Our robotics laboratory tests camera and laser localisation in its own corridors and needs a small wheeled research robot platform to carry the sensors.
The laboratory supplies the computer, lidar and camera; we supply everything else.

1. Ten robots a year. Parts and labour should stay under 3,500 euros each, without the three supplied units.
2. At most 750 mm long, 600 mm wide and 650 mm high. At most 30 kg, so that two people can lift it.
3. It carries 5 kg of extra instruments, spread over its top.
4. It reaches 0.8 m/s and turns on the spot in a 1.2 m corridor. It climbs 1:12 ramps and crosses 10 mm door sills. Floors are dry and indoors.
5. Two hours of ordinary driving on a charge. The traction battery must come out without taking the frame apart.
6. Lidar: 50 x 50 x 70 mm, M3 holes on a 36 mm square, scan centre 52 mm above its base. It needs 230 degrees of clear view, with the scan plane 200 to 350 mm above the floor. The plane must trim level in steps of 0.3 degrees or less.
7. Camera: 32 mm square board, holes on a 28 mm square. Lens 450 to 550 mm above the floor, facing forward.
8. Computer: 170 x 170 mm mini-ITX board, 19 V, 15 W. It must keep running when the robot is stopped.
9. A hand-operated stop must work without software and halt the loaded robot within 0.5 m on the level. The robot must hold on the ramp without power. Releasing the stop must not start it.
10. No drive command may tip it over backwards.
11. We are a small sheet-metal and machine shop. We have no welder and no budget for moulds or dies. One fitter builds each robot with hand tools.

**Design reasoning**

**What ramps and sills ask of the wheels**

I size for the limits: 30 kg of robot plus 5 kg of instruments, 35 kg or 343 N. A 1:12 ramp then pulls back with 343 x 0.083 = 28.5 N.

Turning on the spot suggests two wheels driven separately. Four driven wheels would also turn, but they scrub sideways, which spoils wheel odometry, and they need two more drives. A driven axle in the middle with a castor at each end is compact. But with rigid castors 250 mm ahead and behind, the front one stands 21 mm up the ramp when the axle reaches its foot, and the drive wheels hang 10 mm clear. I put the driven axle at the rear and one castor under the nose: three supports, which settle on an uneven floor without suspension.

The drive wheels are bought pneumatic ones, 292 mm in diameter and 104 mm wide, on a 440 mm track. The air cushions the camera. I arrange the masses so that about three tenths of the robot's weight rests on the castor. With the instruments over the nose as well, the castor carries 14 kg, or 137 N. To roll a 125 mm castor over a 10 mm sill takes 137 x 33.9/52.5 = 88 N. A 100 mm castor would take 103 N.

Each wheel gets a 24 V, 60 W gearmotor with a 50:1 reducer: 0.19 N m x 50 x 0.75 = 7 N m rated, and 14 N m at the driver's 6.5 A limit. Two wheels at rated torque push with 14/0.146 = 96 N. That leaves the 125 mm castor only 8 N for rolling drag, so it may need a little of the peak's 192 N, while the 100 mm one surely would. The drive wheels themselves carry up to 255 N. On the sill's edge their support moves 53 mm towards the castor, which raises that to 255 x 337/284 = 303 N. They then need 303 x 0.053 = 16 N m, a little over the rated 14 and well inside the peak of 28. At 60 rpm the robot runs at 0.92 m/s.

**Keeping the wheel load out of the gearbox**

I take 150 N on one wheel with the instruments off centre, and three times that, 450 N, for a jolt. The simplest layout puts the wheel on the gearbox shaft. But the tyre's middle plane lies 67 mm outside the gearbox face, so 450 N would put 30 N m into a 12 mm shaft. That is 178 MPa, and the gearbox's own bearings would take all of it.

So each wheel has its own 17 mm axle of C45 in two 6203 bearings, and an Oldham coupling rated at 10 N m, 20 at peak, passes on torque only. The 7075 wheel hub is a bell that reaches back over the bearing housing, which brings the tyre's middle plane within 0.5 mm of the outer bearing's centre. What remains is mostly side force: 75 N at the floor, 146 mm down, gives 11 N m. With the jolt's 450 N x 13 mm at the hub's inner end, the axle sees 17 N m, or 37 MPa round its threaded hole and about 47 where the keyway cuts in too. Tripled for the notches that is 141 MPa, against some 250 for C45 in rotating bending. The side force puts 610 N on each bearing over their 18 mm spacing, and the outer one takes the jolt as well: 1,060 N, against a 6203's static rating of about 4,750 N.

The gearbox and housing bolt to a bent 4 mm steel bracket under the deck. The two drives lie in line, 151 mm long each from gearbox face to encoder, with 4 mm between them.

**Two decks with an open frame between**

A moulded shell is out: a 10,000 euro mould over a year's ten robots is 1,000 euros each, more than a quarter of the cost aim. A welded tube frame needs a welder. A folded sheet box would work, but its holes are fixed and researchers move things. I choose sawn 30 x 30 slotted aluminium profile between two laser-cut decks, since its slots take a nut anywhere. The profile is 6063; 3 mm plates and bought corner brackets join it.

The lower deck is 5 mm 6061, its top 185 mm above the floor. Drives, castor, battery and switch box hang below it; the motor drivers and lidar stand on it. Four 190 mm posts carry two 500 mm side rails and a 3 mm upper deck, whose top is at 408 mm. The camera stand puts the lens 92 mm above that, at 500 mm. The stand is printed in PA12, because ten a year pay for no tool and its bosses and window cost nothing extra; a milled aluminium shoe holds its heel.

The computer, its supply and the camera leave little free room on the upper deck, mainly beside the camera stand. So the instruments get a 3 mm shelf of their own, on four 80 mm posts over the computer and its supply. Its top is at 491 mm, which leaves 159 mm below the 650 mm limit, and it has 24 tapped M4 holes. Its rear edge ends 34 mm ahead of the stop button, to leave room for the hand. The heads of its own screws stand 2.2 mm proud, so an instrument that covers one needs feet.

The lidar could go on top, but there the scan plane would be above 450 mm. I put it at the nose between the decks, on a bent steel riser held by the castor's four M8 bolts. Its scan centre is at 185 + 42 + 52 = 279 mm. The front posts cut its view at 130 degrees to each side.

The castor is 155 mm high and the deck's underside is at 180 mm. A milled 22 mm spacer and two 1.5 mm shims fill the gap. The castor touches the floor 337 mm ahead of the axle, so taking out one shim tilts the robot by 1.5/337, or 0.25 degrees. That trims the scan plane when the tyres sit low.

**Stopping, and keeping the nose down**

A spring-applied brake on each motor gives 0.1 x 50 = 5 N m at the wheel. The ramp asks 28.5 x 0.146/2 = 2.1 N m, so the robot holds without power. On the level both brakes give 10/0.146 = 68 N. That slows 35 kg at 1.96 m/s² and stops it from 0.92 m/s in about 0.22 m, plus the time the brakes take to close.

The stop button opens one circuit that drops the motor relay, disables both drivers' bridges and lets the brakes close. A holding relay keeps that circuit dead until someone presses a separate start button.

The computer has its own 11.1 V, 9.8 Ah pack and a 19 V converter, so neither a stop nor a motor surge reaches it. Two batteries mean two chargers, which I accept. The 25.2 V, 10 Ah traction battery hangs in a tray on four screws, reached from below.

At 22.4 kg, with its centre of mass about 0.1 m ahead of the axle, the robot holds its nose down with 22 N m. The two drives can give 28 N m at peak, so a hard reversal can lift the nose. Lower current would cure that but cut the reserve for sills. Instead a 50 mm roller on a steel arm stands 30 mm off the floor, 180 mm behind the axle. It lands when the nose has risen 10 degrees, and stays clear at the foot of a ramp, where the robot pitches 4.8 degrees.

**Leads and building order**

No lead crosses a turning joint. Those that pass through the lower deck do so in two M20 glands, which take their pull.

The fitter starts with the bare lower deck: glands, drivers, floor rail, posts, then lidar and castor. Each drive is built on the bench and bolted up from below, followed by tail arm, switch box and battery. The rear panel, rails and loaded upper deck go on next, then the computer and its supply, the shelf over them, the wheels, and last the battery plug. A drive comes off again as a unit, once its leads and four deck bolts are undone.

Pressed-in standoffs under the circuit boards would take a bench press. The driver and power boards therefore stand on loose spacers, 4 mm long in the drivers and 6 mm in the switch box. Their M3 screws go into holes tapped in the driver bases and in the box's floor, whose 2 mm give four turns of thread, enough for a light board. The fitter drives the bearings onto the axle by their inner rings, with a fitting sleeve and a hammer, while the axle's other end rests on a wooden block.

**Check against the brief**

- Size: met. 544 mm wide and 563 mm high. It is 637 mm long with the castor trailing, and 681 mm when reversing swings the castor forward.
- Mass: 22.4 kg by estimate; to be weighed.
- Instruments, 5 kg: met, spread over the drilled shelf. Even 50 N at its front edge, 73.5 mm ahead of the posts, gives 50 x 73.5/150 = 24.5 MPa on a 100 mm strip. Tripled at a hole that is 74 MPa, against about 160 at yield. At one spot between the rails, on a 100 mm strip of deck, 50 N gives 13 MPa.
- Speed: met, 0.92 m/s.
- Turning: met. The farthest point, the castor swung forward, is 476 mm from the turning centre, so 0.95 m is enough.
- Ramp: met, 2.1 N m a wheel plus rolling drag, against 7.
- Sills: met, but not at rated torque throughout. At full mass the drive wheels need 16 N m for a moment, against 14 rated and 28 at peak.
- Two hours: to be tested. 252 Wh allows an average of 126 W. The computer's own 109 Wh allows 54 W, against 23 W for computer, lidar and USB before the converter's loss.
- Battery removal: met, four screws from below.
- Lidar: view, height and fore-and-aft steps met, with 260 degrees clear, the plane at 279 mm and 0.25 degrees a shim. The shims only lower the nose, by 0.5 degrees in all, which suits tyres up to 3 mm low; whether that levels the plane under load is to be tested. Nothing trims it sideways yet: that needs 0.15 mm shims between the lidar and its riser, at the two screws of one side, 0.24 degrees a pair.
- Camera: met, lens at 500 mm.
- Computer through a stop: met, by its own supply.
- Stop distance: 0.22 m by calculation, which leaves 0.28 m, or 0.3 s, for the brakes to close; to be tested loaded. Holding on the ramp: met, 5 N m a wheel against 2.1. No restart on release is the holding relay's job; to be tested on each robot with its wheels raised.
- Tipping backwards: the roller is there to catch it at 10 degrees; the landing load on its arm must be worked out first, then it is to be tested with full reversals. Before release they must also be tested with 5 kg on the shelf, where it sits high, on the level and with the nose up the ramp. The nose does lift, and the scan tilts with it. The laboratory must still say whether it takes that; if not, the drivers need a lower current limit.
- Cost: not costed; to be priced against the 3,500 euros before release. Stock profile, bought wheels and castor, and parts without tooling serve it.
- Workshop: met. There are no welds, moulds or dies of ours, and with loose spacers under the boards and the bearings driven on by sleeve and hammer, hand tools are enough. The printed stand and the circuit boards have to be ordered from outside.

The hard nylon castor passes floor joints on to the lidar above it. That is the price of a cheap wheel that rolls easily. If the scans suffer in trials, it needs a rubber tread.

design.py (build123d, millimetres) builds the pieces and their assembly, and ends with product, the parts list, where each made piece names the folder of its shop programs. Its other words: bodies: what moves as one, the first standing still; joins: how the copies of a body hold; joints: a tree, each at 0 in the pose drawn; holds_by: the pair that keeps a setting, or hand, or load; rolls: how it runs on the floor; cables: drawn only; order: each copy with the way it comes from, and how far; show: about six seconds of the product at work; along: threaded on before the wire is fixed; carries: the load of its use; yearly: how many are made in a year; spec: the ratings, loads, sizes and flows of such a product; drives: what moves each axis; tools: tool points with their payload. Part 1 of 3:

FILE: design.py
"""Two-deck research mobile robot: differential drive, nose castor, lidar, camera and GPU computer.

z is up, +x the robot's left, -y forward; the origin is on the floor under the middle of the axle.
"""
import math

from build123d import *


UP = (Align.CENTER, Align.CENTER, Align.MIN)
DOWN = (Align.CENTER, Align.CENTER, Align.MAX)
SIDES = (-1, 1)  # right, left
CLEAR = {3: 3.4, 4: 4.5, 5: 5.5, 6: 6.6, 8: 9}  # clearance holes by thread
PITCH = {3: 0.5, 4: 0.7, 5: 0.8, 6: 1, 8: 1.25}
LEAD_IN, ROOT_R = 0.5, 2

# Wheels, bought complete: turf tyre 4.10/3.50-5 on a welded 3.25 x 5 disc rim
TYRE_D, TYRE_W, TRACK = 292, 104, 440  # the left wheel mirrors the right one
AXLE_Z = TYRE_D / 2
BEAD_D, RIM_W = 127, 83  # 5 inch bead seat, 3.25 inch between the flanges
TREAD_DEPTH, TREAD_PITCHES, TREAD_ROW = 4.5, 60, 14
RIM_T, RIM_LIP_D, RIM_WELL_D, RIM_WELL_H, RIM_BEND = 2, 160, 112, 26, 4
RIM_BOLT_PCD, RIM_BOLT_COUNT = 90, 4  # they hold the wheel only: the rim is one piece
RIM_CENTRE_D = 64.4
VALVE_Z, VALVE_HOLE = 14, 10  # TR87 bent valve

# Decks
LOWER_W, LOWER_T, LOWER_TOP = 270, 5, 185
LOWER_FRONT, LOWER_REAR, NOSE_R, TAIL_R = -430, 72, 75, 12
LOWER_UNDER = LOWER_TOP - LOWER_T
UPPER_W, UPPER_L, UPPER_T, UPPER_R, UPPER_Y = 260, 520, 3, 35, -172
DECK_SCREW_Y = (-396, -63, 20)
GROMMET_HOLE, GROMMET_BORE, GROMMET_D, GROMMET_LIP = 20, 15, 25, 2
STOP_AT, START_AT, BUTTON_D, BUTTON_HOLE = (32, 54), (-28, 54), 16, 16.2  # on the upper deck's tail, behind the computer

# Frame: profile 30 x 30, slot 8
PROFILE, PROFILE_R, CORE_D, CORNER_HOLE_D, CORNER_HOLE_AT = 30, 1.5, 6.8, 4.2, 11.6
SLOT_W, SLOT_LIP, SLOT_ROOM, SLOT_SHOULDER, SLOT_DEPTH = 8.2, 2.1, 16.5, 4.7, 9
POST_L, POST_X, POST_Y, POST_TAP = 190, 95, (-270, 0), 20
SIDE_RAIL_L = 500
CROSS_RAIL_L = 2 * POST_X - PROFILE
CROSS_RAIL_Y = (-402, POST_Y[1])
FRAME_OUT, FRAME_IN = POST_X + PROFILE / 2, POST_X - PROFILE / 2
FRAME_FRONT = POST_Y[0] - PROFILE / 2
RAIL_Z = LOWER_TOP + POST_L + PROFILE / 2
UPPER_UNDER = RAIL_Z + PROFILE / 2
UPPER_TOP = UPPER_UNDER + UPPER_T
PLATE_T = 3
T_PLATE_W, T_PLATE_H = 88, 64
T_PLATE_HOLES = ((-30, 0), (30, 0), (0, -30), (0, -51))  # from the rail's slot, over the post
CORNER_PLATE = 58
CORNER_PLATE_HOLES = ((15, 45), (15, 21), (45, 15))  # from the post's outer foot
BRACKET, BRACKET_T, BRACKET_WEB, FLOOR_BRACKET_X = 28, 4, 2.5, 27
PANEL_H, PANEL_T, PANEL_Z, PANEL_SCREW_PITCH = 96, 3, 323, 66

# Instrument shelf over the computer and its supply; it ends ahead of the stop button, to leave room for the hand
SHELF_T, SHELF_FRONT, SHELF_REAR, SHELF_W, SHELF_EAR, SHELF_R = 3, -220, 5, 176, 50, 8
SHELF_POST_L, SHELF_POST_FLATS, SHELF_POST_TAP = 80, 8, 12
SHELF_POST_AT = ((70, -146.5), (120, -20))  # between pack and computer, and outside the side rails
SHELF_PITCH, SHELF_ROWS = 40, (4, 6)
SHELF_Y, SHELF_TOP = (SHELF_FRONT + SHELF_REAR) / 2, UPPER_TOP + SHELF_POST_L + SHELF_T

# Castor, and the lidar riser on the same four screws
CASTOR_Y, CASTOR_H, CASTOR_D, CASTOR_W, CASTOR_TRAIL = -375, 155, 125, 37, 38
CASTOR_PLATE, CASTOR_PLATE_R, CASTOR_HOLES, CASTOR_T = (92, 104), 8, (72, 84), 3
CASTOR_RACE, CASTOR_RACE_H, CASTOR_HUB, CASTOR_AXLE = 64, 11, 44, 10
SHIM_T, SHIM_COUNT = 1.5, 2  # each one taken out lowers the nose by 0.25 degrees, for tyres that sit low
SPACER_H = LOWER_UNDER - CASTOR_H - SHIM_COUNT * SHIM_T
SPACER_WINDOW, SPACER_WINDOW_R = (52, 80), 10
RISER_W, RISER_TOP_L, RISER_H, RISER_T, RISER_CORNER = 90, 60, 42, 2, 6
LIDAR_Y, LIDAR_SIDE, LIDAR_BASE_H, LIDAR_H, LIDAR_D, LIDAR_CAP_H = -379, 50, 35, 70, 40, 5
LIDAR_HOLES = 36
LIDAR_Z = LOWER_TOP + RISER_H

# Anti-tip roller: clear of the floor in use, it lands when the nose has risen 10 degrees
ROLLER_D, ROLLER_W, ROLLER_Y, ROLLER_CLEAR = 50, 20, 180, 30
ROLLER_Z = ROLLER_CLEAR + ROLLER_D / 2
ROLLER_SLEEVE = (14, 8.2, 24)
TAIL_T, TAIL_BEND, TAIL_FLANGE, TAIL_CORNER = 4, 4, 30, 4
TAIL_FRONT, TAIL_NECK, TAIL_HEEL, TAIL_EYE, TAIL_EYE_R = 29, 18, 36, 13, 12
TAIL_BOLTS = [(-6, 38), (-6, 62)]

# Drive unit; stations along the axle count outward from the gearbox's face
GEARBOX_X = 153
GEARBOX_D, GEARBOX_L, MOTOR_L, BRAKE_D, BRAKE_L, ENCODER_D, ENCODER_L = 52, 54, 76, 36, 14, 34, 7
BOSS_D, BOSS_H, GEARBOX_PCD, GEARBOX_TAP = 28, 7, 42, 10
SHAFT_D, SHAFT_L = 12, 20.5
MOUNT_T, MOUNT_R, MOUNT_W, MOUNT_FOOT, MOUNT_DROP, MOUNT_CORNER = 4, 4, 100, 91, 34, 14
MOUNT_BOLT_X, MOUNT_BOLT_Y, MOUNT_RELIEF_D, MOUNT_BOSS_HOLE = (74, 122), 38, 17, BOSS_D + 0.5
HOUSING_SCREWS = (64, 28)
HOUSING_FLANGE_D, HOUSING_FLANGE_T, HOUSING_D, HOUSING_END = 84, 12, 52, 78.5
HOUSING_RELIEF_D, HOUSING_RELIEF_L, HEAD_POCKET_D, HEAD_POCKET_H = 34, 2, 9.5, 6
BEARING_BORE, BEARING_D, BEARING_W, BEARING_SPLIT = 17, 40, 12, 24.4  # 6203-2RS
BEARING_AT = (43.5, 61.5)
BEARING_SPACER = (BEARING_D - 0.1, HOUSING_RELIEF_D, BEARING_AT[1] - BEARING_AT[0] - BEARING_W)  # between the outer rings
CIRCLIP_D, CIRCLIP_T, CIRCLIP_GROOVE_W = 42.5, 1.75, 1.85  # DIN 472, 40 x 1.75
CIRCLIP_AT = BEARING_AT[1] + BEARING_W + 0.1
COUPLING_D, COUPLING_L, COUPLING_AT, COUPLING_HUB_L = 26, 35, 7.5, 13  # Oldham coupling: it takes 0.3 of offset and 1 degree
TONGUE_W, TONGUE_H, TONGUE_TURN, TONGUE_PLAY, SET_SCREW_L = 6, 3.5, 45, 0.1, 5
AXLE_START, AXLE_SHOULDER, AXLE_END, COLLAR_D, AXLE_TAP, AXLE_TAP_DRILL = 29.5, 43, 97, 22, 20, 4
SLIDE_FIT = 0.03  # off the shaft, under the coupling and the hub
SMALL_KEY, SMALL_KEY_AT = (4, 12, 2.5, 1.8), 36.2  # DIN 6885: width, length, depth in shaft, depth in hub
KEY_TOP = SHAFT_D / 2 - SMALL_KEY[2] + SMALL_KEY[0]
HUB_KEY, HUB_KEY_AT = (5, 14, 3, 2.3), 88.5
WHEEL_AT = TRACK / 2 - GEARBOX_X
HUB_FLANGE_D, HUB_FLANGE_T, HUB_D, HUB_BELL_D, HUB_BOSS_D = 100, 10, 64, 55, 36
HUB_FLOOR, HUB_SHOULDER, HUB_END = 80, 88, 98
HUB_START = WHEEL_AT - RIM_T - HUB_FLANGE_T
AXLE_SPACER_L, AXLE_SPACER_BORE, AXLE_SPACER_EDGE = HUB_FLOOR - BEARING_AT[1] - BEARING_W, BEARING_BORE + 0.1, 0.3

# Battery tray and switch box under the lower deck
SHEET_T = 2
TRAY_W, TRAY_L, TRAY_H, TRAY_Y, TRAY_FLANGE, TRAY_LIP = 224, 88, 85, -114, 21, 18
TRAY_SCREWS = (246, 46)
BATTERY = (218, 81, 76)
BATTERY_SOCKET, XT60, XT60_NOSE, XT60_PITCH, XT60_GRIP = (14, -BATTERY[1] / 2, 44), (15.5, 8, 9), (13.5, 6, 7), 7.2, 0.05
BATTERY_Z = LOWER_UNDER - TRAY_H + SHEET_T
PAD, PAD_T = (180, 60), 10  # foam, squeezed by the battery
BOX_W, BOX_L, BOX_H, BOX_X, BOX_Y, BOX_FLANGE = 110, 82, 62, -77, -201, 17
BOX_Z = LOWER_UNDER - BOX_H
BOX_SCREWS = ((-35, -BOX_L / 2 - 9), (35, -BOX_L / 2 - 9), (BOX_W / 2 + 9, -26), (BOX_W / 2 + 9, 26))
LAMP_AT, SWITCH_AT, SOCKET_AT = (29, 20), (6, 19), (-27, 20)  # along the side wall, and above the floor
LAMP_HOLE, SWITCH_HOLE, SOCKET_HOLE = 10.2, 6.2, 12.2
BOX_GROMMET_Z = 43
POWER_BOARD, POWER_BOARD_HOLES, POWER_BOARD_X = (72, 72), (64, 64), 12
POWER_PLUGS = {"battery": (21, 24), "left": (24, 9), "right": (24, -6), "stop": (16, -28), "lamp": (-29, 19), "switch": (-29, 4), "charge": (-28, -15)}
BOARD_T, BOARD_R, BOARD_HOLE = 1.6, 2, 3.2
BOARD_LIFT, BOARD_SPACER = 8, (6, 3.2)  # from the underside of the base or box to the board; loose spacers

# Cable glands M20 x 1.5 in the lower deck: they take the pull of the loose leads between the decks
GLAND_D, GLAND_HOLE, GLAND_FLATS, GLAND_H, GLAND_THREAD_L, GLAND_BORE, GLAND_NUT = 20, 20.2, 25, 27, 14, 13.8, (26, 6)
REAR_GLAND, FRONT_GLAND = (0, -56), (10, BOX_Y)
BUNDLE_D = 9.4  # of the leads in each; the seal closes from 13 down to 7

# Motor drivers on the lower deck
DRIVER_X, DRIVER_Y = 77, -146
DRIVER_BASE, DRIVER_BASE_T, DRIVER_BASE_SCREWS = (106, 160), 4, (90, 136)
COVER_W, COVER_L, COVER_H, COVER_T, COVER_FLANGE, COVER_SCREW_X = 74, 115, 28, 1.5, 14, 45
COVER_NOTCH_W, COVER_NOTCH_H, COVER_NOTCH_R = 54, 19, 3
DRIVER_BOARD, DRIVER_BOARD_HOLES = (66, 106), (58, 98)
DRIVER_PLUGS = {"supply": (-17, 1), "motor": (-3, 1), "encoder": (12.5, 1), "service": (-14, -1), "bus in": (0, -1), "bus out": (14, -1)}  # x, and which end
SUPPLY_PEG_D, SUPPLY_PEG_IN = 3, 5.7  # of the Mini-Fit socket, from the board's end

# Computer: mini-ITX carrier board with the GPU module
CARRIER, CARRIER_AT, PILLAR_L = 170, (2, -54), 20
ITX_FIRST, ITX_ACROSS, ITX_LONG, ITX_SHORT = -80, 157.48, 154.94, 132.08  # mini-ITX hole pitches
CARRIER_HOLES = [(ITX_FIRST + x, s * ITX_ACROSS / 2) for x, s in ((0, -1), (0, 1), (ITX_LONG, 1), (ITX_SHORT, -1))]
CARRIER_Z = UPPER_TOP + PILLAR_L
MODULE, MODULE_AT = (87, 50, 9), (3, 32)
CARD, CARD_AT, CARD_Z, CARD_SCREWS = (52, 86, 1.2), (-4, -41), 6.8, (44, 78)
SINK, SINK_FINS, FAN, FAN_T = (78, 50, 21), 9, 40, 10
SINK_CHAMFER, SINK_NOTCH, FAN_AT = 4, (11, 14), (-1, -3, SINK[2] - FAN_T + 1)
ANTENNA_Y, ANTENNA_X, ANTENNA_H, ANTENNA_D, SMA_Z = (-47, -32), 124, 128, 13, 6

# Camera, pack, converter and hub on the upper deck
STAND_W, STAND_T, STAND_H, STAND_L, STAND_Y = 36, 8, 110, 84, -372
STAND_SCREW_Y, STAND_WINDOW = (20, 66), 14
FOOT_W, FOOT_L, FOOT_H, FOOT_WALL, FOOT_R = 49, 32, 10, 6, 2.5
FOOT_SCREWS, FOOT_SCREW_Y = 43, 14
CAMERA, CAMERA_HOLES, CAMERA_Z, CAMERA_BOSS_H, LENS_D, LENS_L = 32, 28, 92, 2, 14, 17
PACK, PACK_AT = (132, 74, 25), (-54, -191)
CONVERTER, CONVERTER_AT, CONVERTER_FINS = (74, 54, 27), (54, -201), 13
USB_HUB, USB_HUB_AT, USB_HUB_TURN, PORT_FIRST, PORT_PITCH = (156, 29, 20), (6, -265), -7, -52, 21.5
USB_SHELL = (4.5, 12, 12)  # USB-A
SLEEVE = (5.4, 4.2, 14)
FUSE_D, FUSE_L = 4.5, 13  # in the pack's red lead


def folded(outside, t, r):
    """Section of a bent sheet of thickness t and inner radius r that lies left of the line `outside`."""
    line = [Vector(p) for p in outside]
    normals = [(b - a).normalized().rotate(Axis.Z, 90) for a, b in zip(line, line[1:])]
    mitres = [normals[0], *((m + n) / (1 + m.dot(n)) for m, n in zip(normals, normals[1:])), normals[-1]]
    other = [p + m * t for p, m in zip(line, mitres)]
    with BuildSketch() as section:
        with BuildLine():
            Polyline(*line, *other[::-1], close=True)
        make_face()
        for k in range(1, len(line) - 1):
            left = normals[k - 1].cross(normals[k]).Z > 0
            for corner, radius in ((line[k], r + t * left), (other[k], r + t * (not left))):
                fillet(section.vertices().sort_by_distance(corner)[0], radius)
    return section.sketch


def ring(outside, bore, length, chamfers=0):
    with BuildPart() as part:
        Cylinder(outside / 2, length, align=UP)
        Hole(bore / 2)
        if chamfers:
            chamfer(part.edges().filter_by(GeomType.CIRCLE), chamfers)
    return part.part


def grid(size, at=(0, 0)):
    """The four corners of a hole pattern."""
    return [(at[0] + i * size[0] / 2, at[1] + j * size[1] / 2) for i in SIDES for j in SIDES]


def circle_of(pcd, count=4):
    """Holes on a bolt circle, astride the axes."""
    return [(p.position.X, p.position.Y) for p in PolarLocations(pcd / 2, count, 180 / count)]


# ---------------------------------------------------------------- decks and frame

MOUNT_BOLTS = [(s * x, j * MOUNT_BOLT_Y) for s in SIDES for x in MOUNT_BOLT_X for j in SIDES]
POSTS = [(s * POST_X, y) for y in POST_Y for s in SIDES]
CASTOR_BOLTS = grid(CASTOR_HOLES, (0, CASTOR_Y))
FLOOR_BRACKET_BOLTS = [(s * FLOOR_BRACKET_X, FRAME_FRONT - PROFILE / 2) for s in SIDES]
DRIVER_SCREWS = [p for s in SIDES for p in grid(DRIVER_BASE_SCREWS, (s * DRIVER_X, DRIVER_Y))]
TRAY_BOLTS = grid(TRAY_SCREWS, (0, TRAY_Y))
BOX_BOLTS = [(BOX_X + x, BOX_Y + y) for x, y in BOX_SCREWS]
LOWER_TAPPED = DRIVER_SCREWS + TRAY_BOLTS + BOX_BOLTS
DECK_SCREWS = [(s * POST_X, y) for s in SIDES for y in DECK_SCREW_Y]
PILLARS = [(CARRIER_AT[0] + x, CARRIER_AT[1] + y) for x, y in CARRIER_HOLES]
STAND_SCREWS = [(0, STAND_Y + y) for y in STAND_SCREW_Y]
FOOT_BOLTS = [(s * FOOT_SCREWS / 2, STAND_Y + FOOT_SCREW_Y) for s in SIDES]
SHELF_POSTS = [(s * x, y) for x, y in SHELF_POST_AT for s in SIDES]


def make_lower_deck():
    with BuildPart() as deck:
        with BuildSketch() as plan:
            with Locations((0, (LOWER_FRONT + LOWER_REAR) / 2)):
                Rectangle(LOWER_W, LOWER_REAR - LOWER_FRONT)
            fillet(plan.vertices().group_by(Axis.Y)[0], NOSE_R)
            fillet(plan.vertices().group_by(Axis.Y)[-1], TAIL_R)
        extrude(amount=LOWER_T)
        with Locations(*POSTS, *CASTOR_BOLTS):
            Hole(CLEAR[8] / 2)
        with Locations(*MOUNT_BOLTS, *FLOOR_BRACKET_BOLTS, *TAIL_BOLTS, (0, POST_Y[0])):
            Hole(CLEAR[6] / 2)
        with Locations(REAR_GLAND, FRONT_GLAND):
            Hole(GLAND_HOLE / 2)
        with Locations(*LOWER_TAPPED):
            Hole(4 / 2)  # M4
    return deck.part


def make_upper_deck():
    with BuildPart() as deck:
        with BuildSketch():
            with Locations((0, UPPER_Y)):
                RectangleRounded(UPPER_W, UPPER_L, UPPER_R)
        extrude(amount=UPPER_T)
        with Locations(*DECK_SCREWS):
            Hole(CLEAR[6] / 2)
        with Locations(*STAND_SCREWS, *SHELF_POSTS):
            Hole(CLEAR[4] / 2)
        with Locations(*FOOT_BOLTS):
            Hole(CLEAR[3] / 2)
        with Locations(*PILLARS):
            Hole(3 / 2)  # M3, on the mini-ITX pattern
        with Locations(STOP_AT, START_AT):
            Hole(BUTTON_HOLE / 2)  # IEC 60947-5-1, 16 mm buttons
    return deck.part


def make_shelf():
    """Wider behind the antennas, to reach its rear posts."""
    half, waist, step = UPPER_W / 2, SHELF_W / 2, SHELF_REAR - SHELF_EAR
    with BuildPart() as shelf:
        with BuildSketch() as plan:
            Polygon((half, SHELF_REAR), (-half, SHELF_REAR), (-half, step), (-waist, step), (-waist, SHELF_FRONT), (waist, SHELF_FRONT), (waist, step), (half, step), align=None)
            fillet(plan.vertices(), SHELF_R)
        extrude(amount=SHELF_T)
        with Locations(*SHELF_POSTS):
            Hole(CLEAR[4] / 2)
        with Locations((0, SHELF_Y)):
            with GridLocations(SHELF_PITCH, SHELF_PITCH, *SHELF_ROWS):
                Hole(4 / 2)  # M4, for the instruments
    return shelf.part


def make_shelf_post():
    with BuildPart() as post:
        with BuildSketch():
            RegularPolygon(SHELF_POST_FLATS / 2, 6, major_radius=False)
        extrude(amount=SHELF_POST_L)
        Cylinder(4 / 2, SHELF_POST_TAP, align=UP, mode=Mode.SUBTRACT)  # M4 at both ends
        with Locations((0, 0, SHELF_POST_L)):
            Cylinder(4 / 2, SHELF_POST_TAP, align=DOWN, mode=Mode.SUBTRACT)
    return post.part


def profile_section():
    face, flank = PROFILE / 2, SLOT_ROOM / 2 - (SLOT_DEPTH - SLOT_SHOULDER)
    half = [(face + 1, SLOT_W / 2), (face - SLOT_LIP, SLOT_W / 2), (face - SLOT_LIP, SLOT_ROOM / 2), (face - SLOT_SHOULDER, SLOT_ROOM / 2), (face - SLOT_DEPTH, flank)]
    with BuildSketch() as section:
        RectangleRounded(PROFILE, PROFILE, PROFILE_R)
        with PolarLocations(0, 4):
            Polygon(*half, *[(x, -y) for x, y in half[::-1]], align=None, mode=Mode.SUBTRACT)
        Circle(CORE_D / 2, mode=Mode.SUBTRACT)
        with Locations(*grid((2 * CORNER_HOLE_AT,) * 2)):
            Circle(CORNER_HOLE_D / 2, mode=Mode.SUBTRACT)
    return section.sketch


def make_post():
    with BuildPart() as post:
        extrude(profile_section(), amount=POST_L)
        Cylinder(8 / 2, POST_TAP, align=UP, mode=Mode.SUBTRACT)  # M8 in the core
    return post.part


def make_side_rail():
    with BuildPart() as rail:
        extrude(profile_section(), amount=SIDE_RAIL_L / 2, both=True)
    return rail.part


def make_cross_rail():
    with BuildPart() as rail:
        extrude(profile_section(), amount=CROSS_RAIL_L / 2, both=True)
    return rail.part


def make_floor_rail():
    with BuildPart() as rail:
        extrude(profile_section(), amount=CROSS_RAIL_L / 2, both=True)
        with Locations(Plane.XZ):
            Hole(CLEAR[6] / 2)
    return rail.part


def make_t_plate():
    half, stem = T_PLATE_W / 2, PROFILE / 2 - 1
    with BuildPart() as plate:
        with BuildSketch() as plan:
            Polygon((half, stem), (-half, stem), (-half, -stem), (-stem, -stem), (-stem, -T_PLATE_H), (stem, -T_PLATE_H), (stem, -stem), (half, -stem), align=None)
            fillet(plan.vertices(), 3)
        extrude(amount=PLATE_T)
        with Locations(*T_PLATE_HOLES):
            Hole(CLEAR[6] / 2)
    return plate.part


def make_corner_plate():
    """Used either way up."""
    leg = PROFILE - 1
    with BuildPart() as plate:
        with BuildSketch() as plan:
            Polygon((1, 1), (CORNER_PLATE, 1), (CORNER_PLATE, leg), (leg, leg), (leg, CORNER_PLATE), (1, CORNER_PLATE), align=None)
            fillet(plan.vertices(), 3)
        extrude(amount=PLATE_T)
        with Locations(*CORNER_PLATE_HOLES):
            Hole(CLEAR[6] / 2)
    return plate.part


def make_rear_panel():
    with BuildPart() as panel:
        with BuildSketch():
            RectangleRounded(2 * FRAME_OUT - 4, PANEL_H, 4)
        extrude(amount=PANEL_T)
        with Locations(*grid((2 * POST_X, PANEL_SCREW_PITCH))):
            Hole(CLEAR[6] / 2)
    return panel.part


def make_corner_bracket():
    with BuildPart() as bracket:
        with BuildSketch(Plane.XZ):
            Polygon((0, 0), (BRACKET, 0), (BRACKET, BRACKET_T), (BRACKET_T, BRACKET), (0, BRACKET), align=None)
        extrude(amount=BRACKET / 2, both=True)
        with Locations((BRACKET_T, 0, BRACKET_T)):
            Box(BRACKET, BRACKET - 2 * BRACKET_WEB, BRACKET, align=(Align.MIN, Align.CENTER, Align.MIN), mode=Mode.SUBTRACT)
        with Locations(Pos(PROFILE / 2, 0, 0), Pos(0, 0, PROFILE / 2) * Rot(0, 90, 0)):
            Hole(CLEAR[6] / 2)
    return bracket.part


# ---------------------------------------------------------------- castor and lidar

RISER_LINE = [(-CASTOR_PLATE[1] / 2, 0), (RISER_T - RISER_TOP_L / 2, 0), (RISER_T - RISER_TOP_L / 2, RISER_H - RISER_T)]
RISER_LINE += [(-y, z) for y, z in RISER_LINE[::-1]]
RISER_LIDAR_HOLES = grid((LIDAR_HOLES,) * 2, (0, LIDAR_Y - CASTOR_Y))


def make_lidar_riser():
    with BuildPart() as riser:
        extrude(Plane.YZ * folded(RISER_LINE, RISER_T, RISER_T), amount=RISER_W / 2, both=True)
        with BuildSketch():
            RectangleRounded(RISER_W, CASTOR_PLATE[1], RISER_CORNER)
        extrude(amount=RISER_H, mode=Mode.INTERSECT)
        with Locations(*grid(CASTOR_HOLES)):
            Hole(CLEAR[8] / 2)
        with Locations(*RISER_LIDAR_HOLES):
            Hole(CLEAR[3] / 2)
    return riser.part


def castor_pad():
    with BuildSketch() as pad:
        RectangleRounded(*CASTOR_PLATE, CASTOR_PLATE_R)
        RectangleRounded(*SPACER_WINDOW, SPACER_WINDOW_R, mode=Mode.SUBTRACT)
        with Locations(*grid(CASTOR_HOLES)):
            Circle(CLEAR[8] / 2, mode=Mode.SUBTRACT)
    return pad.sketch


def make_castor_spacer():
    with BuildPart() as spacer:
        extrude(castor_pad(), amount=SPACER_H)
    return spacer.part


def make_castor_shim():
    with BuildPart() as shim:
        extrude(castor_pad(), amount=SHIM_T)
    return shim.part


CASTOR_CROWN = -CASTOR_T - CASTOR_RACE_H
CASTOR_AXLE_AT = (0, CASTOR_TRAIL, CASTOR_D / 2 - CASTOR_H)


def make_castor_plate():
    floor = CASTOR_CROWN - CASTOR_T - 0.2
    with BuildPart() as plate:
        with BuildSketch():
            RectangleRounded(*CASTOR_PLATE, CASTOR_PLATE_R)
        extrude(amount=-CASTOR_T)
        with Locations(*grid(CASTOR_HOLES)):
            Hole(CLEAR[8] / 2)
        with Locations((0, 0, -CASTOR_T)):
            Cone(0.46 * CASTOR_RACE, 0.36 * CASTOR_RACE, 0.45 * CASTOR_RACE_H, align=DOWN)  # upper ball race
        Cylinder(6, -floor, align=DOWN)  # king pin
        with Locations((0, 0, floor)):
            Cone(6, 9, 3, align=DOWN)  # its riveted head
    return plate.part


def make_castor_fork():
    with BuildPart() as fork:
        with BuildSketch(Plane.XZ):
            with Locations((0, CASTOR_CROWN - CASTOR_H)):
                RectangleRounded(CASTOR_HUB + 2 * CASTOR_T, 2 * CASTOR_H, 2.5 * CASTOR_T)
                RectangleRounded(CASTOR_HUB, 2 * CASTOR_H - 2 * CASTOR_T, 1.5 * CASTOR_T, mode=Mode.SUBTRACT)
        extrude(amount=CASTOR_D, both=True)
        with BuildSketch(Plane.YZ):
            with Locations(CASTOR_AXLE_AT[1:]):
                Circle(1.3 * CASTOR_AXLE)
            with Locations((0, CASTOR_CROWN - CASTOR_RACE_H / 2)):
                Rectangle(CASTOR_RACE, CASTOR_RACE_H)
            make_hull()
        extrude(amount=CASTOR_D, both=True, mode=Mode.INTERSECT)
        with Locations((0, 0, CASTOR_CROWN)):
            Cone(CASTOR_RACE / 2, 0.46 * CASTOR_RACE, 0.5 * CASTOR_RACE_H, align=UP)  # lower ball race
            Cylinder(6.1, 3 * CASTOR_RACE_H, mode=Mode.SUBTRACT)
        with Locations(Location(CASTOR_AXLE_AT, (0, 90, 0))):
            Cylinder(CASTOR_AXLE / 2, CASTOR_HUB + 2 * CASTOR_T + 1.6 * CASTOR_AXLE)
        for s in SIDES:  # bolt head and nut
            with BuildSketch(Plane((s * (CASTOR_HUB / 2 + CASTOR_T), *CASTOR_AXLE_AT[1:]), (0, 1, 0), (s, 0, 0))):
                RegularPolygon(0.8 * CASTOR_AXLE, 6, major_radius=False)
            extrude(amount=0.65 * CASTOR_AXLE)
    return fork.part


def make_castor_wheel():
    with BuildPart() as wheel:
        Cylinder(CASTOR_D / 2, CASTOR_W)
        fillet(wheel.edges().filter_by(GeomType.CIRCLE), 6)
        with Locations((0, 0, -CASTOR_W / 2), (0, 0, CASTOR_W / 2)):
            Cylinder(0.36 * CASTOR_D, 0.6 * CASTOR_W, mode=Mode.SUBTRACT)
        Cylinder(CASTOR_AXLE + 1, CASTOR_HUB - 0.4)
        Hole(CASTOR_AXLE / 2 + 0.1)
    return wheel.part


def make_lidar_base():
    with BuildPart() as base:
        Box(LIDAR_SIDE, LIDAR_SIDE, LIDAR_BASE_H, align=UP)
        chamfer(base.edges().filter_by(Axis.Z), 6)
        chamfer(base.edges().group_by(Axis.Z)[-1], 2)
        with Locations((0, 0, LIDAR_BASE_H)):
            Cylinder(4.1, 14, align=DOWN, mode=Mode.SUBTRACT)  # seat of the rotor's hub
        with Locations(*grid((LIDAR_HOLES,) * 2)):
            Cylinder(3 / 2, 6, align=UP, mode=Mode.SUBTRACT)
    return base.part


def make_lidar_window():
    high = LIDAR_H - LIDAR_BASE_H - LIDAR_CAP_H
    with BuildPart() as window:
        with BuildSketch(Plane.XZ.shift_origin((0, 0, LIDAR_BASE_H))):
            r = LIDAR_D / 2
            Polygon((r - 1, 0), (r + 2, 0), (r + 2, 4), (r + 1, 5), (r - 0.5, high), (r - 2, high), align=None)
        revolve(axis=Axis.Z)
    return window.part


def make_lidar_cap():
    with BuildPart() as cap:
        with Locations((0, 0, LIDAR_H)):
            Cylinder(LIDAR_D / 2, LIDAR_CAP_H, align=DOWN)
        fillet(cap.edges().group_by(Axis.Z)[-1], 2)
    return cap.part


MIRROR_PLANE = Plane((0, 0, LIDAR_BASE_H + 17), (1, 0, 0), (0, 1, 1))


def make_lidar_rotor():
    """The drum under the mirror"""
    with BuildPart() as rotor:
        with Locations((0, 0, LIDAR_BASE_H + 0.5)):
            Cylinder(14, 28, align=UP)
            Cylinder(4, 14, align=DOWN)
        split(bisect_by=MIRROR_PLANE, keep=Keep.BOTTOM)
    return rotor.part


def make_lidar_mirror():
    with BuildPart() as mirror_glass:
        with BuildSketch(MIRROR_PLANE):
            RectangleRounded(18, 24, 3)
        extrude(amount=1)
    return mirror_glass.part


LIDAR_OUTLET = (-22, LIDAR_SIDE / 2 + 6, 22)


def make_lidar_outlet():
    with BuildPart() as outlet:
        with Locations((LIDAR_OUTLET[0] + 11, *LIDAR_OUTLET[1:])):
            Box(22, 12, 18)
        chamfer(outlet.edges().group_by(Axis.Y)[-1], 2)
    return outlet.part


# ---------------------------------------------------------------- anti-tip roller

TAIL_X, TAIL_TOP = ROLLER_SLEEVE[2] / 2, LOWER_UNDER - ROLLER_Z
TAIL_LINE = [(TAIL_T, -TAIL_EYE), (TAIL_T, TAIL_TOP), (-TAIL_FLANGE, TAIL_TOP)]


def tail_outline(top):
    """The arm from the side, about the roller's axis; its root runs up to `top`."""
    front, rear = TAIL_FRONT - ROLLER_Y, LOWER_REAR - ROLLER_Y
    with BuildSketch() as outline:
        Polygon((front, top), (front, TAIL_TOP - TAIL_HEEL), (-TAIL_EYE, -TAIL_EYE), (TAIL_EYE, -TAIL_EYE), (TAIL_EYE, TAIL_EYE), (rear, TAIL_TOP - TAIL_NECK), (rear, top), align=None)
        fillet(outline.vertices().filter_by_position(Axis.Y, -TAIL_EYE, TAIL_TOP - TAIL_NECK), TAIL_EYE_R)
        Circle(CLEAR[8] / 2, mode=Mode.SUBTRACT)
    return outline.sketch


def make_tail_arm():
    """x runs rearward, y up."""
    with BuildPart() as arm:
        extrude(Plane.ZY * folded(TAIL_LINE, TAIL_T, TAIL_BEND), amount=ROLLER_Y, both=True)
        extrude(tail_outline(TAIL_TOP), amount=TAIL_FLANGE, both=True, mode=Mode.INTERSECT)
        fillet(arm.edges().filter_by(Axis.Y).group_by(Axis.Z)[0], TAIL_CORNER)
        with Locations(*[Location((y - ROLLER_Y, TAIL_TOP, x - TAIL_X), (90, 0, 0)) for x, y in TAIL_BOLTS]):
            Hole(CLEAR[6] / 2)
    return arm.part


def make_tail_roller():
    with BuildPart() as roller:
        Cylinder(ROLLER_D / 2, ROLLER_W)
        fillet(roller.edges().filter_by(GeomType.CIRCLE), 4)
        with Locations((0, 0, -ROLLER_W / 2), (0, 0, ROLLER_W / 2)):
            Cylinder(0.36 * ROLLER_D, ROLLER_W / 2, mode=Mode.SUBTRACT)
        Cylinder(11, ROLLER_SLEEVE[2] - 0.6)
        Hole(ROLLER_SLEEVE[0] / 2 + 0.1)
    return roller.part


# ---------------------------------------------------------------- drive units and wheels

MOUNT_TOP = LOWER_UNDER - AXLE_Z
MOUNT_LINE = [(MOUNT_T, -MOUNT_DROP), (MOUNT_T, MOUNT_TOP), (-MOUNT_FOOT, MOUNT_TOP)]
GEARBOX_BOLTS, RIM_BOLTS = circle_of(GEARBOX_PCD), circle_of(RIM_BOLT_PCD, RIM_BOLT_COUNT)


def make_drive_bracket():
    """z runs outward along the axle, y up."""
    with BuildPart() as bracket:
        extrude(Plane.ZY * folded(MOUNT_LINE, MOUNT_T, MOUNT_R), amount=MOUNT_W / 2, both=True)
        fillet(bracket.edges().filter_by(Axis.Z).group_by(Axis.Y)[0], MOUNT_CORNER)
        fillet(bracket.edges().filter_by(Axis.Y).group_by(Axis.Z)[0], MOUNT_T)
        Hole(MOUNT_BOSS_HOLE / 2)
        with Locations(*GEARBOX_BOLTS):
            Hole(CLEAR[5] / 2)
        with Locations(*grid(HOUSING_SCREWS)):
            Hole(CLEAR[6] / 2)
        with Locations(*[Location((j * MOUNT_BOLT_Y, 0, x - GEARBOX_X), (90, 0, 0)) for x in MOUNT_BOLT_X for j in SIDES]):
            Hole(CLEAR[6] / 2)
        with Locations(Location((0, 0, POST_X - GEARBOX_X), (90, 0, 0))):
            Hole(MOUNT_RELIEF_D / 2)  # clears the head of the post's screw
    return bracket.part


def make_gearbox():
    with BuildPart() as box:
        Cylinder(GEARBOX_D / 2, GEARBOX_L, align=DOWN)
        Cylinder(BOSS_D / 2 - 0.015, BOSS_H, align=UP)
        chamfer(box.edges().group_by(Axis.Z)[-1] + box.edges().group_by(Axis.Z)[0], LEAD_IN)
        with Locations(*GEARBOX_BOLTS):
            Cylinder(5 / 2, GEARBOX_TAP, align=DOWN, mode=Mode.SUBTRACT)
        Cylinder(SHAFT_D / 2 + 0.1, 2 * GEARBOX_TAP, mode=Mode.SUBTRACT)
    return box.part


MOTOR_END = -GEARBOX_L - MOTOR_L
MOTOR_TABS = [(14, s * 17) for s in SIDES]
ENCODER_SOCKET, ENCODER_MOUTH = (10, 17.4, 5.8), (ENCODER_D / 2 + 5, 0, MOTOR_END - BRAKE_L - ENCODER_L / 2)


def make_motor():
    with BuildPart() as motor:
        with Locations((0, 0, -GEARBOX_L)):
            Cylinder(GEARBOX_D / 2, MOTOR_L, align=DOWN)
        fillet(motor.edges().group_by(Axis.Z)[0], 1.5)
        with Locations(*[(*p, MOTOR_END) for p in MOTOR_TABS]):
            Box(4.8, 0.8, 7, align=DOWN)
    return motor.part


def make_wheel_brake():
    """Springs close it on the motor's rear shaft, and its coil opens it."""
    with BuildPart() as brake:
        with Locations((0, 0, MOTOR_END)):
            Cylinder(BRAKE_D / 2, BRAKE_L, align=DOWN)
        chamfer(brake.edges().group_by(Axis.Z)[0], LEAD_IN)
    return brake.part


def make_wheel_encoder():
    with BuildPart() as encoder:
        with Locations((0, 0, MOTOR_END - BRAKE_L)):
            Cylinder(ENCODER_D / 2, ENCODER_L, align=DOWN)
        fillet(encoder.edges().group_by(Axis.Z)[0], 0.5)
        with Locations(ENCODER_MOUTH):
            Box(*ENCODER_SOCKET, align=(Align.MAX, Align.CENTER, Align.CENTER))  # JST XH, six ways, for encoder and brake
    return encoder.part


def make_gearbox_shaft():
    wide, long, deep, _ = SMALL_KEY
    with BuildPart() as shaft:
        with Locations((0, 0, SHAFT_L)):
            Cylinder((SHAFT_D - SLIDE_FIT) / 2, SHAFT_L + GEARBOX_TAP - 0.2, align=DOWN)
        chamfer(shaft.edges().group_by(Axis.Z)[-1], LEAD_IN)
        with BuildSketch(Plane.ZX.offset(SHAFT_D / 2 - deep)):
            with Locations((COUPLING_AT + COUPLING_HUB_L / 2, 0)):
                SlotOverall(long, wide)  # its key
        extrude(amount=wide)
    return shaft.part


def make_bearing_housing():
    c, back, flange = LEAD_IN, MOUNT_T, MOUNT_T + HOUSING_FLANGE_T
    pilot, relief, seat, barrel, rim = BOSS_D / 2, HOUSING_RELIEF_D / 2, BEARING_D / 2, HOUSING_D / 2, HOUSING_FLANGE_D / 2
    shoulder = BEARING_AT[0]
    with BuildPart() as housing:
        with BuildSketch(Plane.XZ) as section:
            Polygon((pilot + c, back), (rim - c, back), (rim, back + c), (rim, flange - c), (rim - c, flange), (barrel, flange), (barrel, HOUSING_END - c),
                    (barrel - c, HOUSING_END), (seat + c, HOUSING_END), (seat, HOUSING_END - c), (seat, shoulder), (relief, shoulder),
                    (relief, shoulder - HOUSING_RELIEF_L), (pilot, shoulder - HOUSING_RELIEF_L), (pilot, back + c), align=None)
            fillet(section.vertices().sort_by_distance((barrel, flange))[0], ROOT_R)
        revolve(axis=Axis.Z)
        with Locations((0, 0, CIRCLIP_AT)):
            Cylinder(CIRCLIP_D / 2, CIRCLIP_GROOVE_W, align=UP, mode=Mode.SUBTRACT)
        with Locations(*grid(HOUSING_SCREWS)):
            Hole(6 / 2)  # M6
        with Locations(*[(*p, back) for p in GEARBOX_BOLTS]):
            Cylinder(HEAD_POCKET_D / 2, HEAD_POCKET_H, align=UP, mode=Mode.SUBTRACT)  # over the gearbox screws
    return housing.part


def make_axle():
    c, stub, seat, hub, collar = LEAD_IN, (SHAFT_D - SLIDE_FIT) / 2, BEARING_BORE / 2, (BEARING_BORE - SLIDE_FIT) / 2, COLLAR_D / 2
    inner, outer = BEARING_AT[0] + BEARING_W, BEARING_AT[1]
    with BuildPart() as axle:
        with BuildSketch(Plane.XZ):
            Polygon((0, AXLE_START), (stub - c, AXLE_START), (stub, AXLE_START + c), (stub, AXLE_SHOULDER), (seat - c, AXLE_SHOULDER), (seat, AXLE_SHOULDER + c),
                    (seat, inner), (collar, inner), (collar, outer), (seat, outer), (seat, outer + BEARING_W), (hub, outer + BEARING_W + c),
                    (hub, AXLE_END - c), (hub - c, AXLE_END), (0, AXLE_END), align=None)
        revolve(axis=Axis.Z)
        with Locations((0, 0, AXLE_END)):
            Cylinder(8 / 2, AXLE_TAP, align=DOWN, mode=Mode.SUBTRACT)  # M8
            Cylinder(6.8 / 2, AXLE_TAP + AXLE_TAP_DRILL, align=DOWN, mode=Mode.SUBTRACT)
        for d, (wide, long, deep, _), at in ((SHAFT_D, SMALL_KEY, SMALL_KEY_AT), (BEARING_BORE, HUB_KEY, HUB_KEY_AT)):
            with BuildSketch(Plane.ZX.offset(d / 2 - deep)):
                with Locations((at, 0)):
                    SlotOverall(long, wide)
            extrude(amount=wide, mode=Mode.SUBTRACT)
    return axle.part


def make_coupling_hub():
    with BuildPart() as hub:
        Box(2 * COUPLING_D, TONGUE_W - TONGUE_PLAY, COUPLING_HUB_L + TONGUE_H, rotation=(0, 0, TONGUE_TURN), align=UP)
        chamfer(hub.edges().group_by(Axis.Z)[-1], LEAD_IN)
        Cylinder(COUPLING_D / 2, COUPLING_L, align=UP, mode=Mode.INTERSECT)
        Cylinder(COUPLING_D / 2, COUPLING_HUB_L, align=UP)
        Hole(SHAFT_D / 2)
        chamfer(hub.faces().sort_by(Axis.Z)[0].edges(), LEAD_IN)
        Box(SMALL_KEY[0], SHAFT_D / 2 + SMALL_KEY[3], COUPLING_L, align=(Align.CENTER, Align.MIN, Align.MIN), mode=Mode.SUBTRACT)
        with Locations(Location((0, SHAFT_D / 2, COUPLING_HUB_L / 2), (-90, 0, 0))):
            Cylinder(4 / 2, COUPLING_D, align=UP, mode=Mode.SUBTRACT)  # M4, over the key
    return hub.part


def make_coupling_disc():
    """Its two slots cross at right angles, so it slides on each hub's tongue."""
    thick = COUPLING_L - 2 * COUPLING_HUB_L - 2 * TONGUE_PLAY
    with BuildPart() as disc:
        Cylinder(COUPLING_D / 2, thick)
        for s in SIDES:
            with Locations((0, 0, s * thick / 2)):
                Box(2 * COUPLING_D, TONGUE_W, 2 * TONGUE_H, rotation=(0, 0, -s * TONGUE_TURN), mode=Mode.SUBTRACT)
    return disc.part


def make_axle_spacer():
    return ring(COLLAR_D, AXLE_SPACER_BORE, AXLE_SPACER_L, AXLE_SPACER_EDGE)


def make_bearing_spacer():
    return ring(*BEARING_SPACER, AXLE_SPACER_EDGE)


def make_wheel_hub():
    c, bore, bell, barrel, boss, rim = LEAD_IN, BEARING_BORE / 2, HUB_BELL_D / 2, HUB_D / 2, HUB_BOSS_D / 2, HUB_FLANGE_D / 2
    face = HUB_START + HUB_FLANGE_T
    with BuildPart() as hub:
        with BuildSketch(Plane.XZ) as section:
            Polygon((bell + c, HUB_START), (rim - c, HUB_START), (rim, HUB_START + c), (rim, face - c), (rim - c, face), (barrel, face), (barrel, HUB_SHOULDER - 2 * c),
                    (barrel - 2 * c, HUB_SHOULDER), (boss, HUB_SHOULDER), (boss, HUB_END - c), (boss - c, HUB_END), (bore + c, HUB_END), (bore, HUB_END - c),
                    (bore, HUB_FLOOR + c), (bore + c, HUB_FLOOR), (bell, HUB_FLOOR), (bell, HUB_START + c), align=None)
            fillet(section.vertices().sort_by_distance((boss, HUB_SHOULDER))[0], ROOT_R)
        revolve(axis=Axis.Z)
        Box(HUB_KEY[0], bore + HUB_KEY[3], HUB_END, align=(Align.CENTER, Align.MIN, Align.MIN), mode=Mode.SUBTRACT)
        with Locations(*RIM_BOLTS):
            Hole(6 / 2)  # M6
    return hub.part


RIM_LINE = [(RIM_CENTRE_D / 2, 0), (RIM_WELL_D / 2, 0), (BEAD_D / 2, RIM_WELL_H), (BEAD_D / 2, RIM_W / 2), (RIM_LIP_D / 2 - 5, RIM_W / 2), (RIM_LIP_D / 2, RIM_W / 2 + 5)]
WELL_SLOPE = math.degrees(math.atan((BEAD_D - RIM_WELL_D) / 2 / RIM_WELL_H))
VALVE_AT = Location((RIM_WELL_D / 2 + VALVE_Z * math.tan(math.radians(WELL_SLOPE)), 0, VALVE_Z), (0, WELL_SLOPE - 90, 0))


def make_rim():
    """Two pressed dishes, welded back to back."""
    with BuildPart() as rim:
        revolve(Plane.XZ * folded(RIM_LINE, RIM_T, RIM_BEND), axis=Axis.Z)
        mirror(about=Plane.XY)
        with Locations(*RIM_BOLTS):
            Hole(CLEAR[6] / 2)
        with Locations(VALVE_AT):
            Cylinder(VALVE_HOLE / 2, 8, mode=Mode.SUBTRACT)
    return rim.part


def tyre_section(inset, bead):
    """The tyre's outline, `inset` under the tread and a part of that under the side walls, down to a bead of that half width."""
    r, w, side = TYRE_D / 2 - inset, TYRE_W / 2, max(inset - TREAD_DEPTH, 0) * 0.8
    crown, shoulder, wall, heel = (r - 4, w - 19 - inset / 3), (r - 22 + inset * 0.7, w - 0.5 - min(inset, TREAD_DEPTH) / 3 - side), (r - 42 + inset, w - side), (BEAD_D / 2 + 14, bead)
    with BuildSketch() as section:
        with BuildLine():
            ThreePointArc((crown[0], -crown[1]), (r, 0), crown)
            for s in SIDES:
                ThreePointArc(*[(x, s * y) for x, y in (crown, (r - 10.5 + inset * 0.3, w - 8 - inset * 0.45 - side / 3), shoulder)])
                ThreePointArc(*[(x, s * y) for x, y in (shoulder, wall, heel)])
            Polyline(heel, (BEAD_D / 2 + 5, bead), (BEAD_D / 2, bead - 5), (BEAD_D / 2, 5 - bead), (BEAD_D / 2 + 5, -bead), (heel[0], -bead))
        make_face()
    return Plane.XZ * section.sketch


def make_tyre():
    step = 360 / TREAD_PITCHES
    with BuildPart() as tread:
        skin = tyre_section(0, RIM_W / 2) - tyre_section(TREAD_DEPTH + 2, RIM_W / 2 - 2)
        revolve(skin.rotate(Axis.Z, -2 * step), axis=Axis.Z, revolution_arc=4 * step)
    with BuildPart() as pitch:  # one pitch: five zigzag blocks and two shoulder ribs
        with BuildSketch(Plane.YZ.offset(TYRE_D / 2 - TREAD_DEPTH - 4.5)):
            for row in range(-2, 3):
                with Locations((3.7 * (-1) ** row, row * TREAD_ROW)):
                    Polygon((-8, -5.8), (1, -5.8), (2, -2), (7, -2), (8, 5.8), (-1, 5.8), (-2, 2), (-7, 2), align=None)
        extrude(amount=12)
        with BuildSketch(Plane.YZ.offset(TYRE_D / 2 - 20)):
            with Locations(*[(0, s * (2.5 * TREAD_ROW + 10)) for s in SIDES]):
                Rectangle(9, 18)
        extrude(amount=20)
        add(tread.part, mode=Mode.INTERSECT)
        for s in SIDES:  # moulding whiskers, on the shoulder ribs and on the outer blocks
            for under_crown, along, across, lean in ((9, 0, 2.5 * TREAD_ROW + 4, 0.5), (4.5, 3.7, 2 * TREAD_ROW, 1.7)):
                with BuildSketch(Plane((TYRE_D / 2 - under_crown, along, s * across), (0, 1, 0), (1, 0, s * lean))):
                    RegularPolygon(0.8, 3)
                extrude(amount=8)
    with BuildPart() as tyre:
        revolve(tyre_section(TREAD_DEPTH, RIM_W / 2) - tyre_section(TREAD_DEPTH + 6, RIM_W / 2 - 8), axis=Axis.Z)
        add([pitch.part.rotate(Axis.Z, k * step, transform=True) for k in range(TREAD_PITCHES)])
    return tyre.part


def make_inner_tube():
    """Inflated, it fills the tyre down to the rim's well; drawn clear of both"""
    middle, tall, wide = TYRE_D / 2 - 46, 34, TYRE_W / 2 - 9
    with BuildPart() as tube:
        with BuildSketch(Plane.XZ):
            with Locations((middle, 0)):
                RectangleRounded(2 * tall, 2 * wide, tall - 2)
        revolve(axis=Axis.Z)
        with Locations(VALVE_AT):
            Cylinder(VALVE_HOLE / 2 - 0.4, 22)
        with Locations((VALVE_AT * Pos(0, 0, 11)).position + Vector(0, 0, -4)):
            Cylinder(VALVE_HOLE / 2 - 0.3, 22, align=UP)  # bent valve with its cap
        with BuildSketch(Plane.XZ):
            with Locations((middle, 0)):
                RectangleRounded(2 * tall - 2.4, 2 * wide - 2.4, tall - 3.2)
        revolve(axis=Axis.Z, mode=Mode.SUBTRACT)
    return tube.part


def make_bearing_inner():
    """Balls, cage and seals are left out"""
    return ring(BEARING_SPLIT, BEARING_BORE, BEARING_W)


def make_bearing_outer():
    with BuildPart() as outer:
        Cylinder(BEARING_D / 2, BEARING_W, align=UP)
        chamfer(outer.edges().filter_by(GeomType.CIRCLE), 0.3)
        Hole(BEARING_SPLIT / 2 + 0.1)
    return outer.part


def make_circlip():
    with BuildPart() as clip:
        with BuildSketch():
            Circle(CIRCLIP_D / 2)
            with Locations((0, -0.8)):
                Circle(CIRCLIP_D / 2 - 3.1, mode=Mode.SUBTRACT)
            with Locations(*[(s * 6, -17.4) for s in SIDES]):
                Circle(2.6)
                Circle(1.25, mode=Mode.SUBTRACT)  # for the pliers
            Rectangle(7, CIRCLIP_D, align=(Align.CENTER, Align.MAX), mode=Mode.SUBTRACT)
        extrude(amount=CIRCLIP_T)
    return clip.part


def parallel_key(size):
    wide, long, *_ = size
    with BuildPart() as key:
        with BuildSketch():
            SlotOverall(long, wide)
        extrude(amount=wide)
        chamfer(key.edges().group_by(Axis.Z)[0] + key.edges().group_by(Axis.Z)[-1], 0.2)
    return key.part


# ---------------------------------------------------------------- battery tray, switch box and drivers

TRAY_LINE = [(-TRAY_W / 2 - TRAY_FLANGE, TRAY_H - SHEET_T), (-TRAY_W / 2, TRAY_H - SHEET_T), (-TRAY_W / 2, 0)]
TRAY_LINE += [(-x, z) for x, z in TRAY_LINE[::-1]]
TRAY_LIP_LINE = [(-TRAY_L / 2, TRAY_LIP), (-TRAY_L / 2, 0), (TRAY_L / 2, 0), (TRAY_L / 2, TRAY_LIP)]
BOX_X_LINE = [(-BOX_W / 2, BOX_H - 0.5), (-BOX_W / 2, 0), (BOX_W / 2, 0), (BOX_W / 2, BOX_H - SHEET_T), (BOX_W / 2 + BOX_FLANGE, BOX_H - SHEET_T)]
BOX_Y_LINE = [(-BOX_L / 2 - BOX_FLANGE, BOX_H - SHEET_T), (-BOX_L / 2, BOX_H - SHEET_T), (-BOX_L / 2, 0), (BOX_L / 2, 0), (BOX_L / 2, BOX_H - 0.5)]
COVER_X_LINE = [(COVER_W / 2 + COVER_FLANGE, COVER_T), (COVER_W / 2, COVER_T), (COVER_W / 2, COVER_H)]
COVER_X_LINE += [(-x, z) for x, z in COVER_X_LINE[::-1]]
COVER_Y_LINE = [(COVER_L / 2, 0.5), (COVER_L / 2, COVER_H), (-COVER_L / 2, COVER_H), (-COVER_L / 2, 0.5)]
CORNER_GAP = 0.5  # between a wall's edge and the bend of its neighbour

BOX_PANEL_HOLES = ((LAMP_AT, LAMP_HOLE), (SWITCH_AT, SWITCH_HOLE), (SOCKET_AT, SOCKET_HOLE))


def wall_width(outside, t):
    """Of a wall between two bends of inner radius t."""
    return outside - 4 * t - 2 * CORNER_GAP


def pan(x_line, y_line, t, size):
    """A floor with walls folded up on four sides, and relieved corners."""
    with BuildPart() as part:
        extrude(Plane.XZ * folded(x_line, t, t), amount=wall_width(size[1], t) / 2, both=True)
        extrude(Plane.YZ * folded(y_line, t, t), amount=wall_width(size[0], t) / 2, both=True)
    return part.part


def make_battery_tray():
    with BuildPart() as tray:
        add(pan(TRAY_LINE, TRAY_LIP_LINE, SHEET_T, (TRAY_W, TRAY_L)))
        with Locations(*grid(TRAY_SCREWS)):
            Hole(CLEAR[4] / 2)
    return tray.part


def make_battery():
    with BuildPart() as battery:
        Box(*BATTERY, align=UP)
        fillet(battery.edges(), 4)
        with Locations(Location(BATTERY_SOCKET, (90, 0, 0))):
            Box(XT60_NOSE[0] - XT60_GRIP, XT60_NOSE[1] - XT60_GRIP, XT60_NOSE[2], align=DOWN, mode=Mode.SUBTRACT)  # XT60 socket
    return battery.part


def make_battery_plug():
    with BuildPart() as plug:
        Box(*XT60, align=UP)
        chamfer(plug.edges().filter_by(Axis.Z).group_by(Axis.X)[0], 2.5)  # its key
        Box(*XT60_NOSE, align=DOWN)
        with GridLocations(XT60_PITCH, 0, 2, 1):
            Hole(3.5 / 2)
    return plug.part


def make_battery_pad():
    with BuildPart() as pad:
        with BuildSketch():
            RectangleRounded(*PAD, 5)
        extrude(amount=PAD_T)
    return pad.part


def make_switch_box():
    with BuildPart() as box:
        add(pan(BOX_X_LINE, BOX_Y_LINE, SHEET_T, (BOX_W, BOX_L)))
        with Locations(*BOX_SCREWS):
            Hole(CLEAR[4] / 2)
        with Locations(*grid(POWER_BOARD_HOLES, (POWER_BOARD_X, 0))):
            Hole(3 / 2)  # M3
        for at, d in BOX_PANEL_HOLES:
            with Locations(Location((-BOX_W / 2, *at), (0, 90, 0))):
                Cylinder(d / 2, 3 * SHEET_T, mode=Mode.SUBTRACT)
        with Locations(Location((BOX_W / 2, 0, BOX_GROMMET_Z), (0, 90, 0))):
            Cylinder(GROMMET_HOLE / 2, 3 * SHEET_T, mode=Mode.SUBTRACT)
    return box.part


def bare_board(size, holes):
    with BuildPart() as board:
        with BuildSketch():
            RectangleRounded(*size, BOARD_R)
        extrude(amount=BOARD_T)
        with Locations(*grid(holes)):
            Hole(BOARD_HOLE / 2)
    return board.part


def make_power_board():
    return bare_board(POWER_BOARD, POWER_BOARD_HOLES)


def make_driver_board():
    with BuildPart() as board:
        add(bare_board(DRIVER_BOARD, DRIVER_BOARD_HOLES))
        with Locations((DRIVER_PLUGS["supply"][0], DRIVER_BOARD[1] / 2 - SUPPLY_PEG_IN)):
            Hole(SUPPLY_PEG_D / 2)
    return board.part


def xh_size(ways):
    return 2.5 * ways + 2.3, 5.7, 2.8


def wire_row(d, pitch, count=2, y=0):
    return [(pitch * (k - (count - 1) / 2), y, d) for k in range(count)]


# Plugs: what stands out of the socket, and x, y and diameter of each lead
VH_SIZE, MINI_FIT_SIZE, XT30_SIZE, LATCH = (7.9, 8.5, 5.4), (9.6, 9.6, 12), (10.2, 5.2, 8), (3.4, 2.4)
PLUG_FORMS = {
    "driver": (MINI_FIT_SIZE, [*wire_row(2.2, 4.2, y=2.1), (0, -2.1, 3)]), "motor": (VH_SIZE, wire_row(2.2, 3.96)), "encoder": (xh_size(6), [(0, 0, 4)]),
    "bus": (xh_size(3), [(0, 0, 3)]), "service": (xh_size(4), [(0, 0, 3)]), "feed": (XT30_SIZE, wire_row(2.6, 5)), "inlet": (VH_SIZE, wire_row(1.6, 3.96)),
    "switch": (xh_size(2), wire_row(1.4, 2.5)), "lamp": (xh_size(3), wire_row(1.4, 5)), "button": (xh_size(4), wire_row(1.6, 2.5, 4))}


def board_plug(kind):
    size, wires = PLUG_FORMS[kind]
    with BuildPart() as plug:
        Box(*size, align=UP)
        chamfer(plug.edges().filter_by(Axis.Z).group_by(Axis.Y)[0], 0.8)  # its key
        if size in (VH_SIZE, MINI_FIT_SIZE):
            with Locations((0, size[1] / 2, 0)):
                Box(*LATCH, size[2] - 1, align=(Align.CENTER, Align.MIN, Align.MIN))
        for x, y, d in wires:
            with Locations((x, y)):
                Hole(d / 2 + 0.1)
    return plug.part


COVER_SCREWS = [(s * COVER_SCREW_X, 0) for s in SIDES]


def make_driver_base():
    with BuildPart() as base:
        with BuildSketch():
            RectangleRounded(*DRIVER_BASE, 6)
        extrude(amount=DRIVER_BASE_T)
        with Locations(*grid(DRIVER_BASE_SCREWS)):
            Hole(CLEAR[4] / 2)
        with Locations(*grid(DRIVER_BOARD_HOLES), *COVER_SCREWS):
            Hole(3 / 2)  # M3
    return base.part


def make_driver_cover():
    with BuildPart() as cover:
        add(pan(COVER_X_LINE, COVER_Y_LINE, COVER_T, (COVER_W, COVER_L)))
        with Locations(*COVER_SCREWS):
            Hole(CLEAR[3] / 2)
        with BuildSketch(Plane.XZ):
            RectangleRounded(COVER_NOTCH_W, 2 * COVER_NOTCH_H, COVER_NOTCH_R)  # open below: the cover lifts off over the plugs
        extrude(amount=COVER_L, both=True, mode=Mode.SUBTRACT)
    return cover.part


def grommet(t):
    with BuildPart() as part:
        with Locations((0, 0, GROMMET_LIP / 2), (0, 0, -t - GROMMET_LIP / 2)):
            Cylinder(GROMMET_D / 2, GROMMET_LIP)
        fillet(part.edges().filter_by(GeomType.CIRCLE), 0.8)
        Cylinder(GROMMET_HOLE / 2, t, align=DOWN)
        Hole(GROMMET_BORE / 2)
    return part.part


def make_cable_gland():
    """Body, seal and dome nut as tightened, in one"""
    with BuildPart() as gland:
        Cylinder(GLAND_FLATS / 2 - 0.5, GLAND_H, align=UP)
        fillet(gland.edges().group_by(Axis.Z)[-1], 5)
        for z, high in ((0, 6.5), (7.5, 10)):  # hexagons of body and dome nut
            with BuildSketch(Plane.XY.offset(z)):
                RegularPolygon(GLAND_FLATS / 2, 6, major_radius=False)
            extrude(amount=high)
        Cylinder(GLAND_D / 2, GLAND_THREAD_L, align=DOWN)
        chamfer(gland.edges().group_by(Axis.Z)[0], 0.7)
        Hole(BUNDLE_D / 2)
        with Locations((0, 0, 6.5)):
            Cylinder(GLAND_BORE / 2, GLAND_H, align=DOWN, mode=Mode.SUBTRACT)
    return gland.part


# Panel parts: z = 0 is the panel's outer face, +z points out
SWITCH_CASE, SWITCH_BUSH, SWITCH_TAGS = (7.9, 13.2, 9.7), 9, 4.7
SWITCH_PIVOT, SWITCH_LEVER, SWITCH_TILT = 4, 12, 12.5
SOCKET_FRONT, SOCKET_BACK, SOCKET_CUP, SOCKET_PINS = 9.5, 6.5, 3.5, 5.4  # GX12: from the panel's inner face
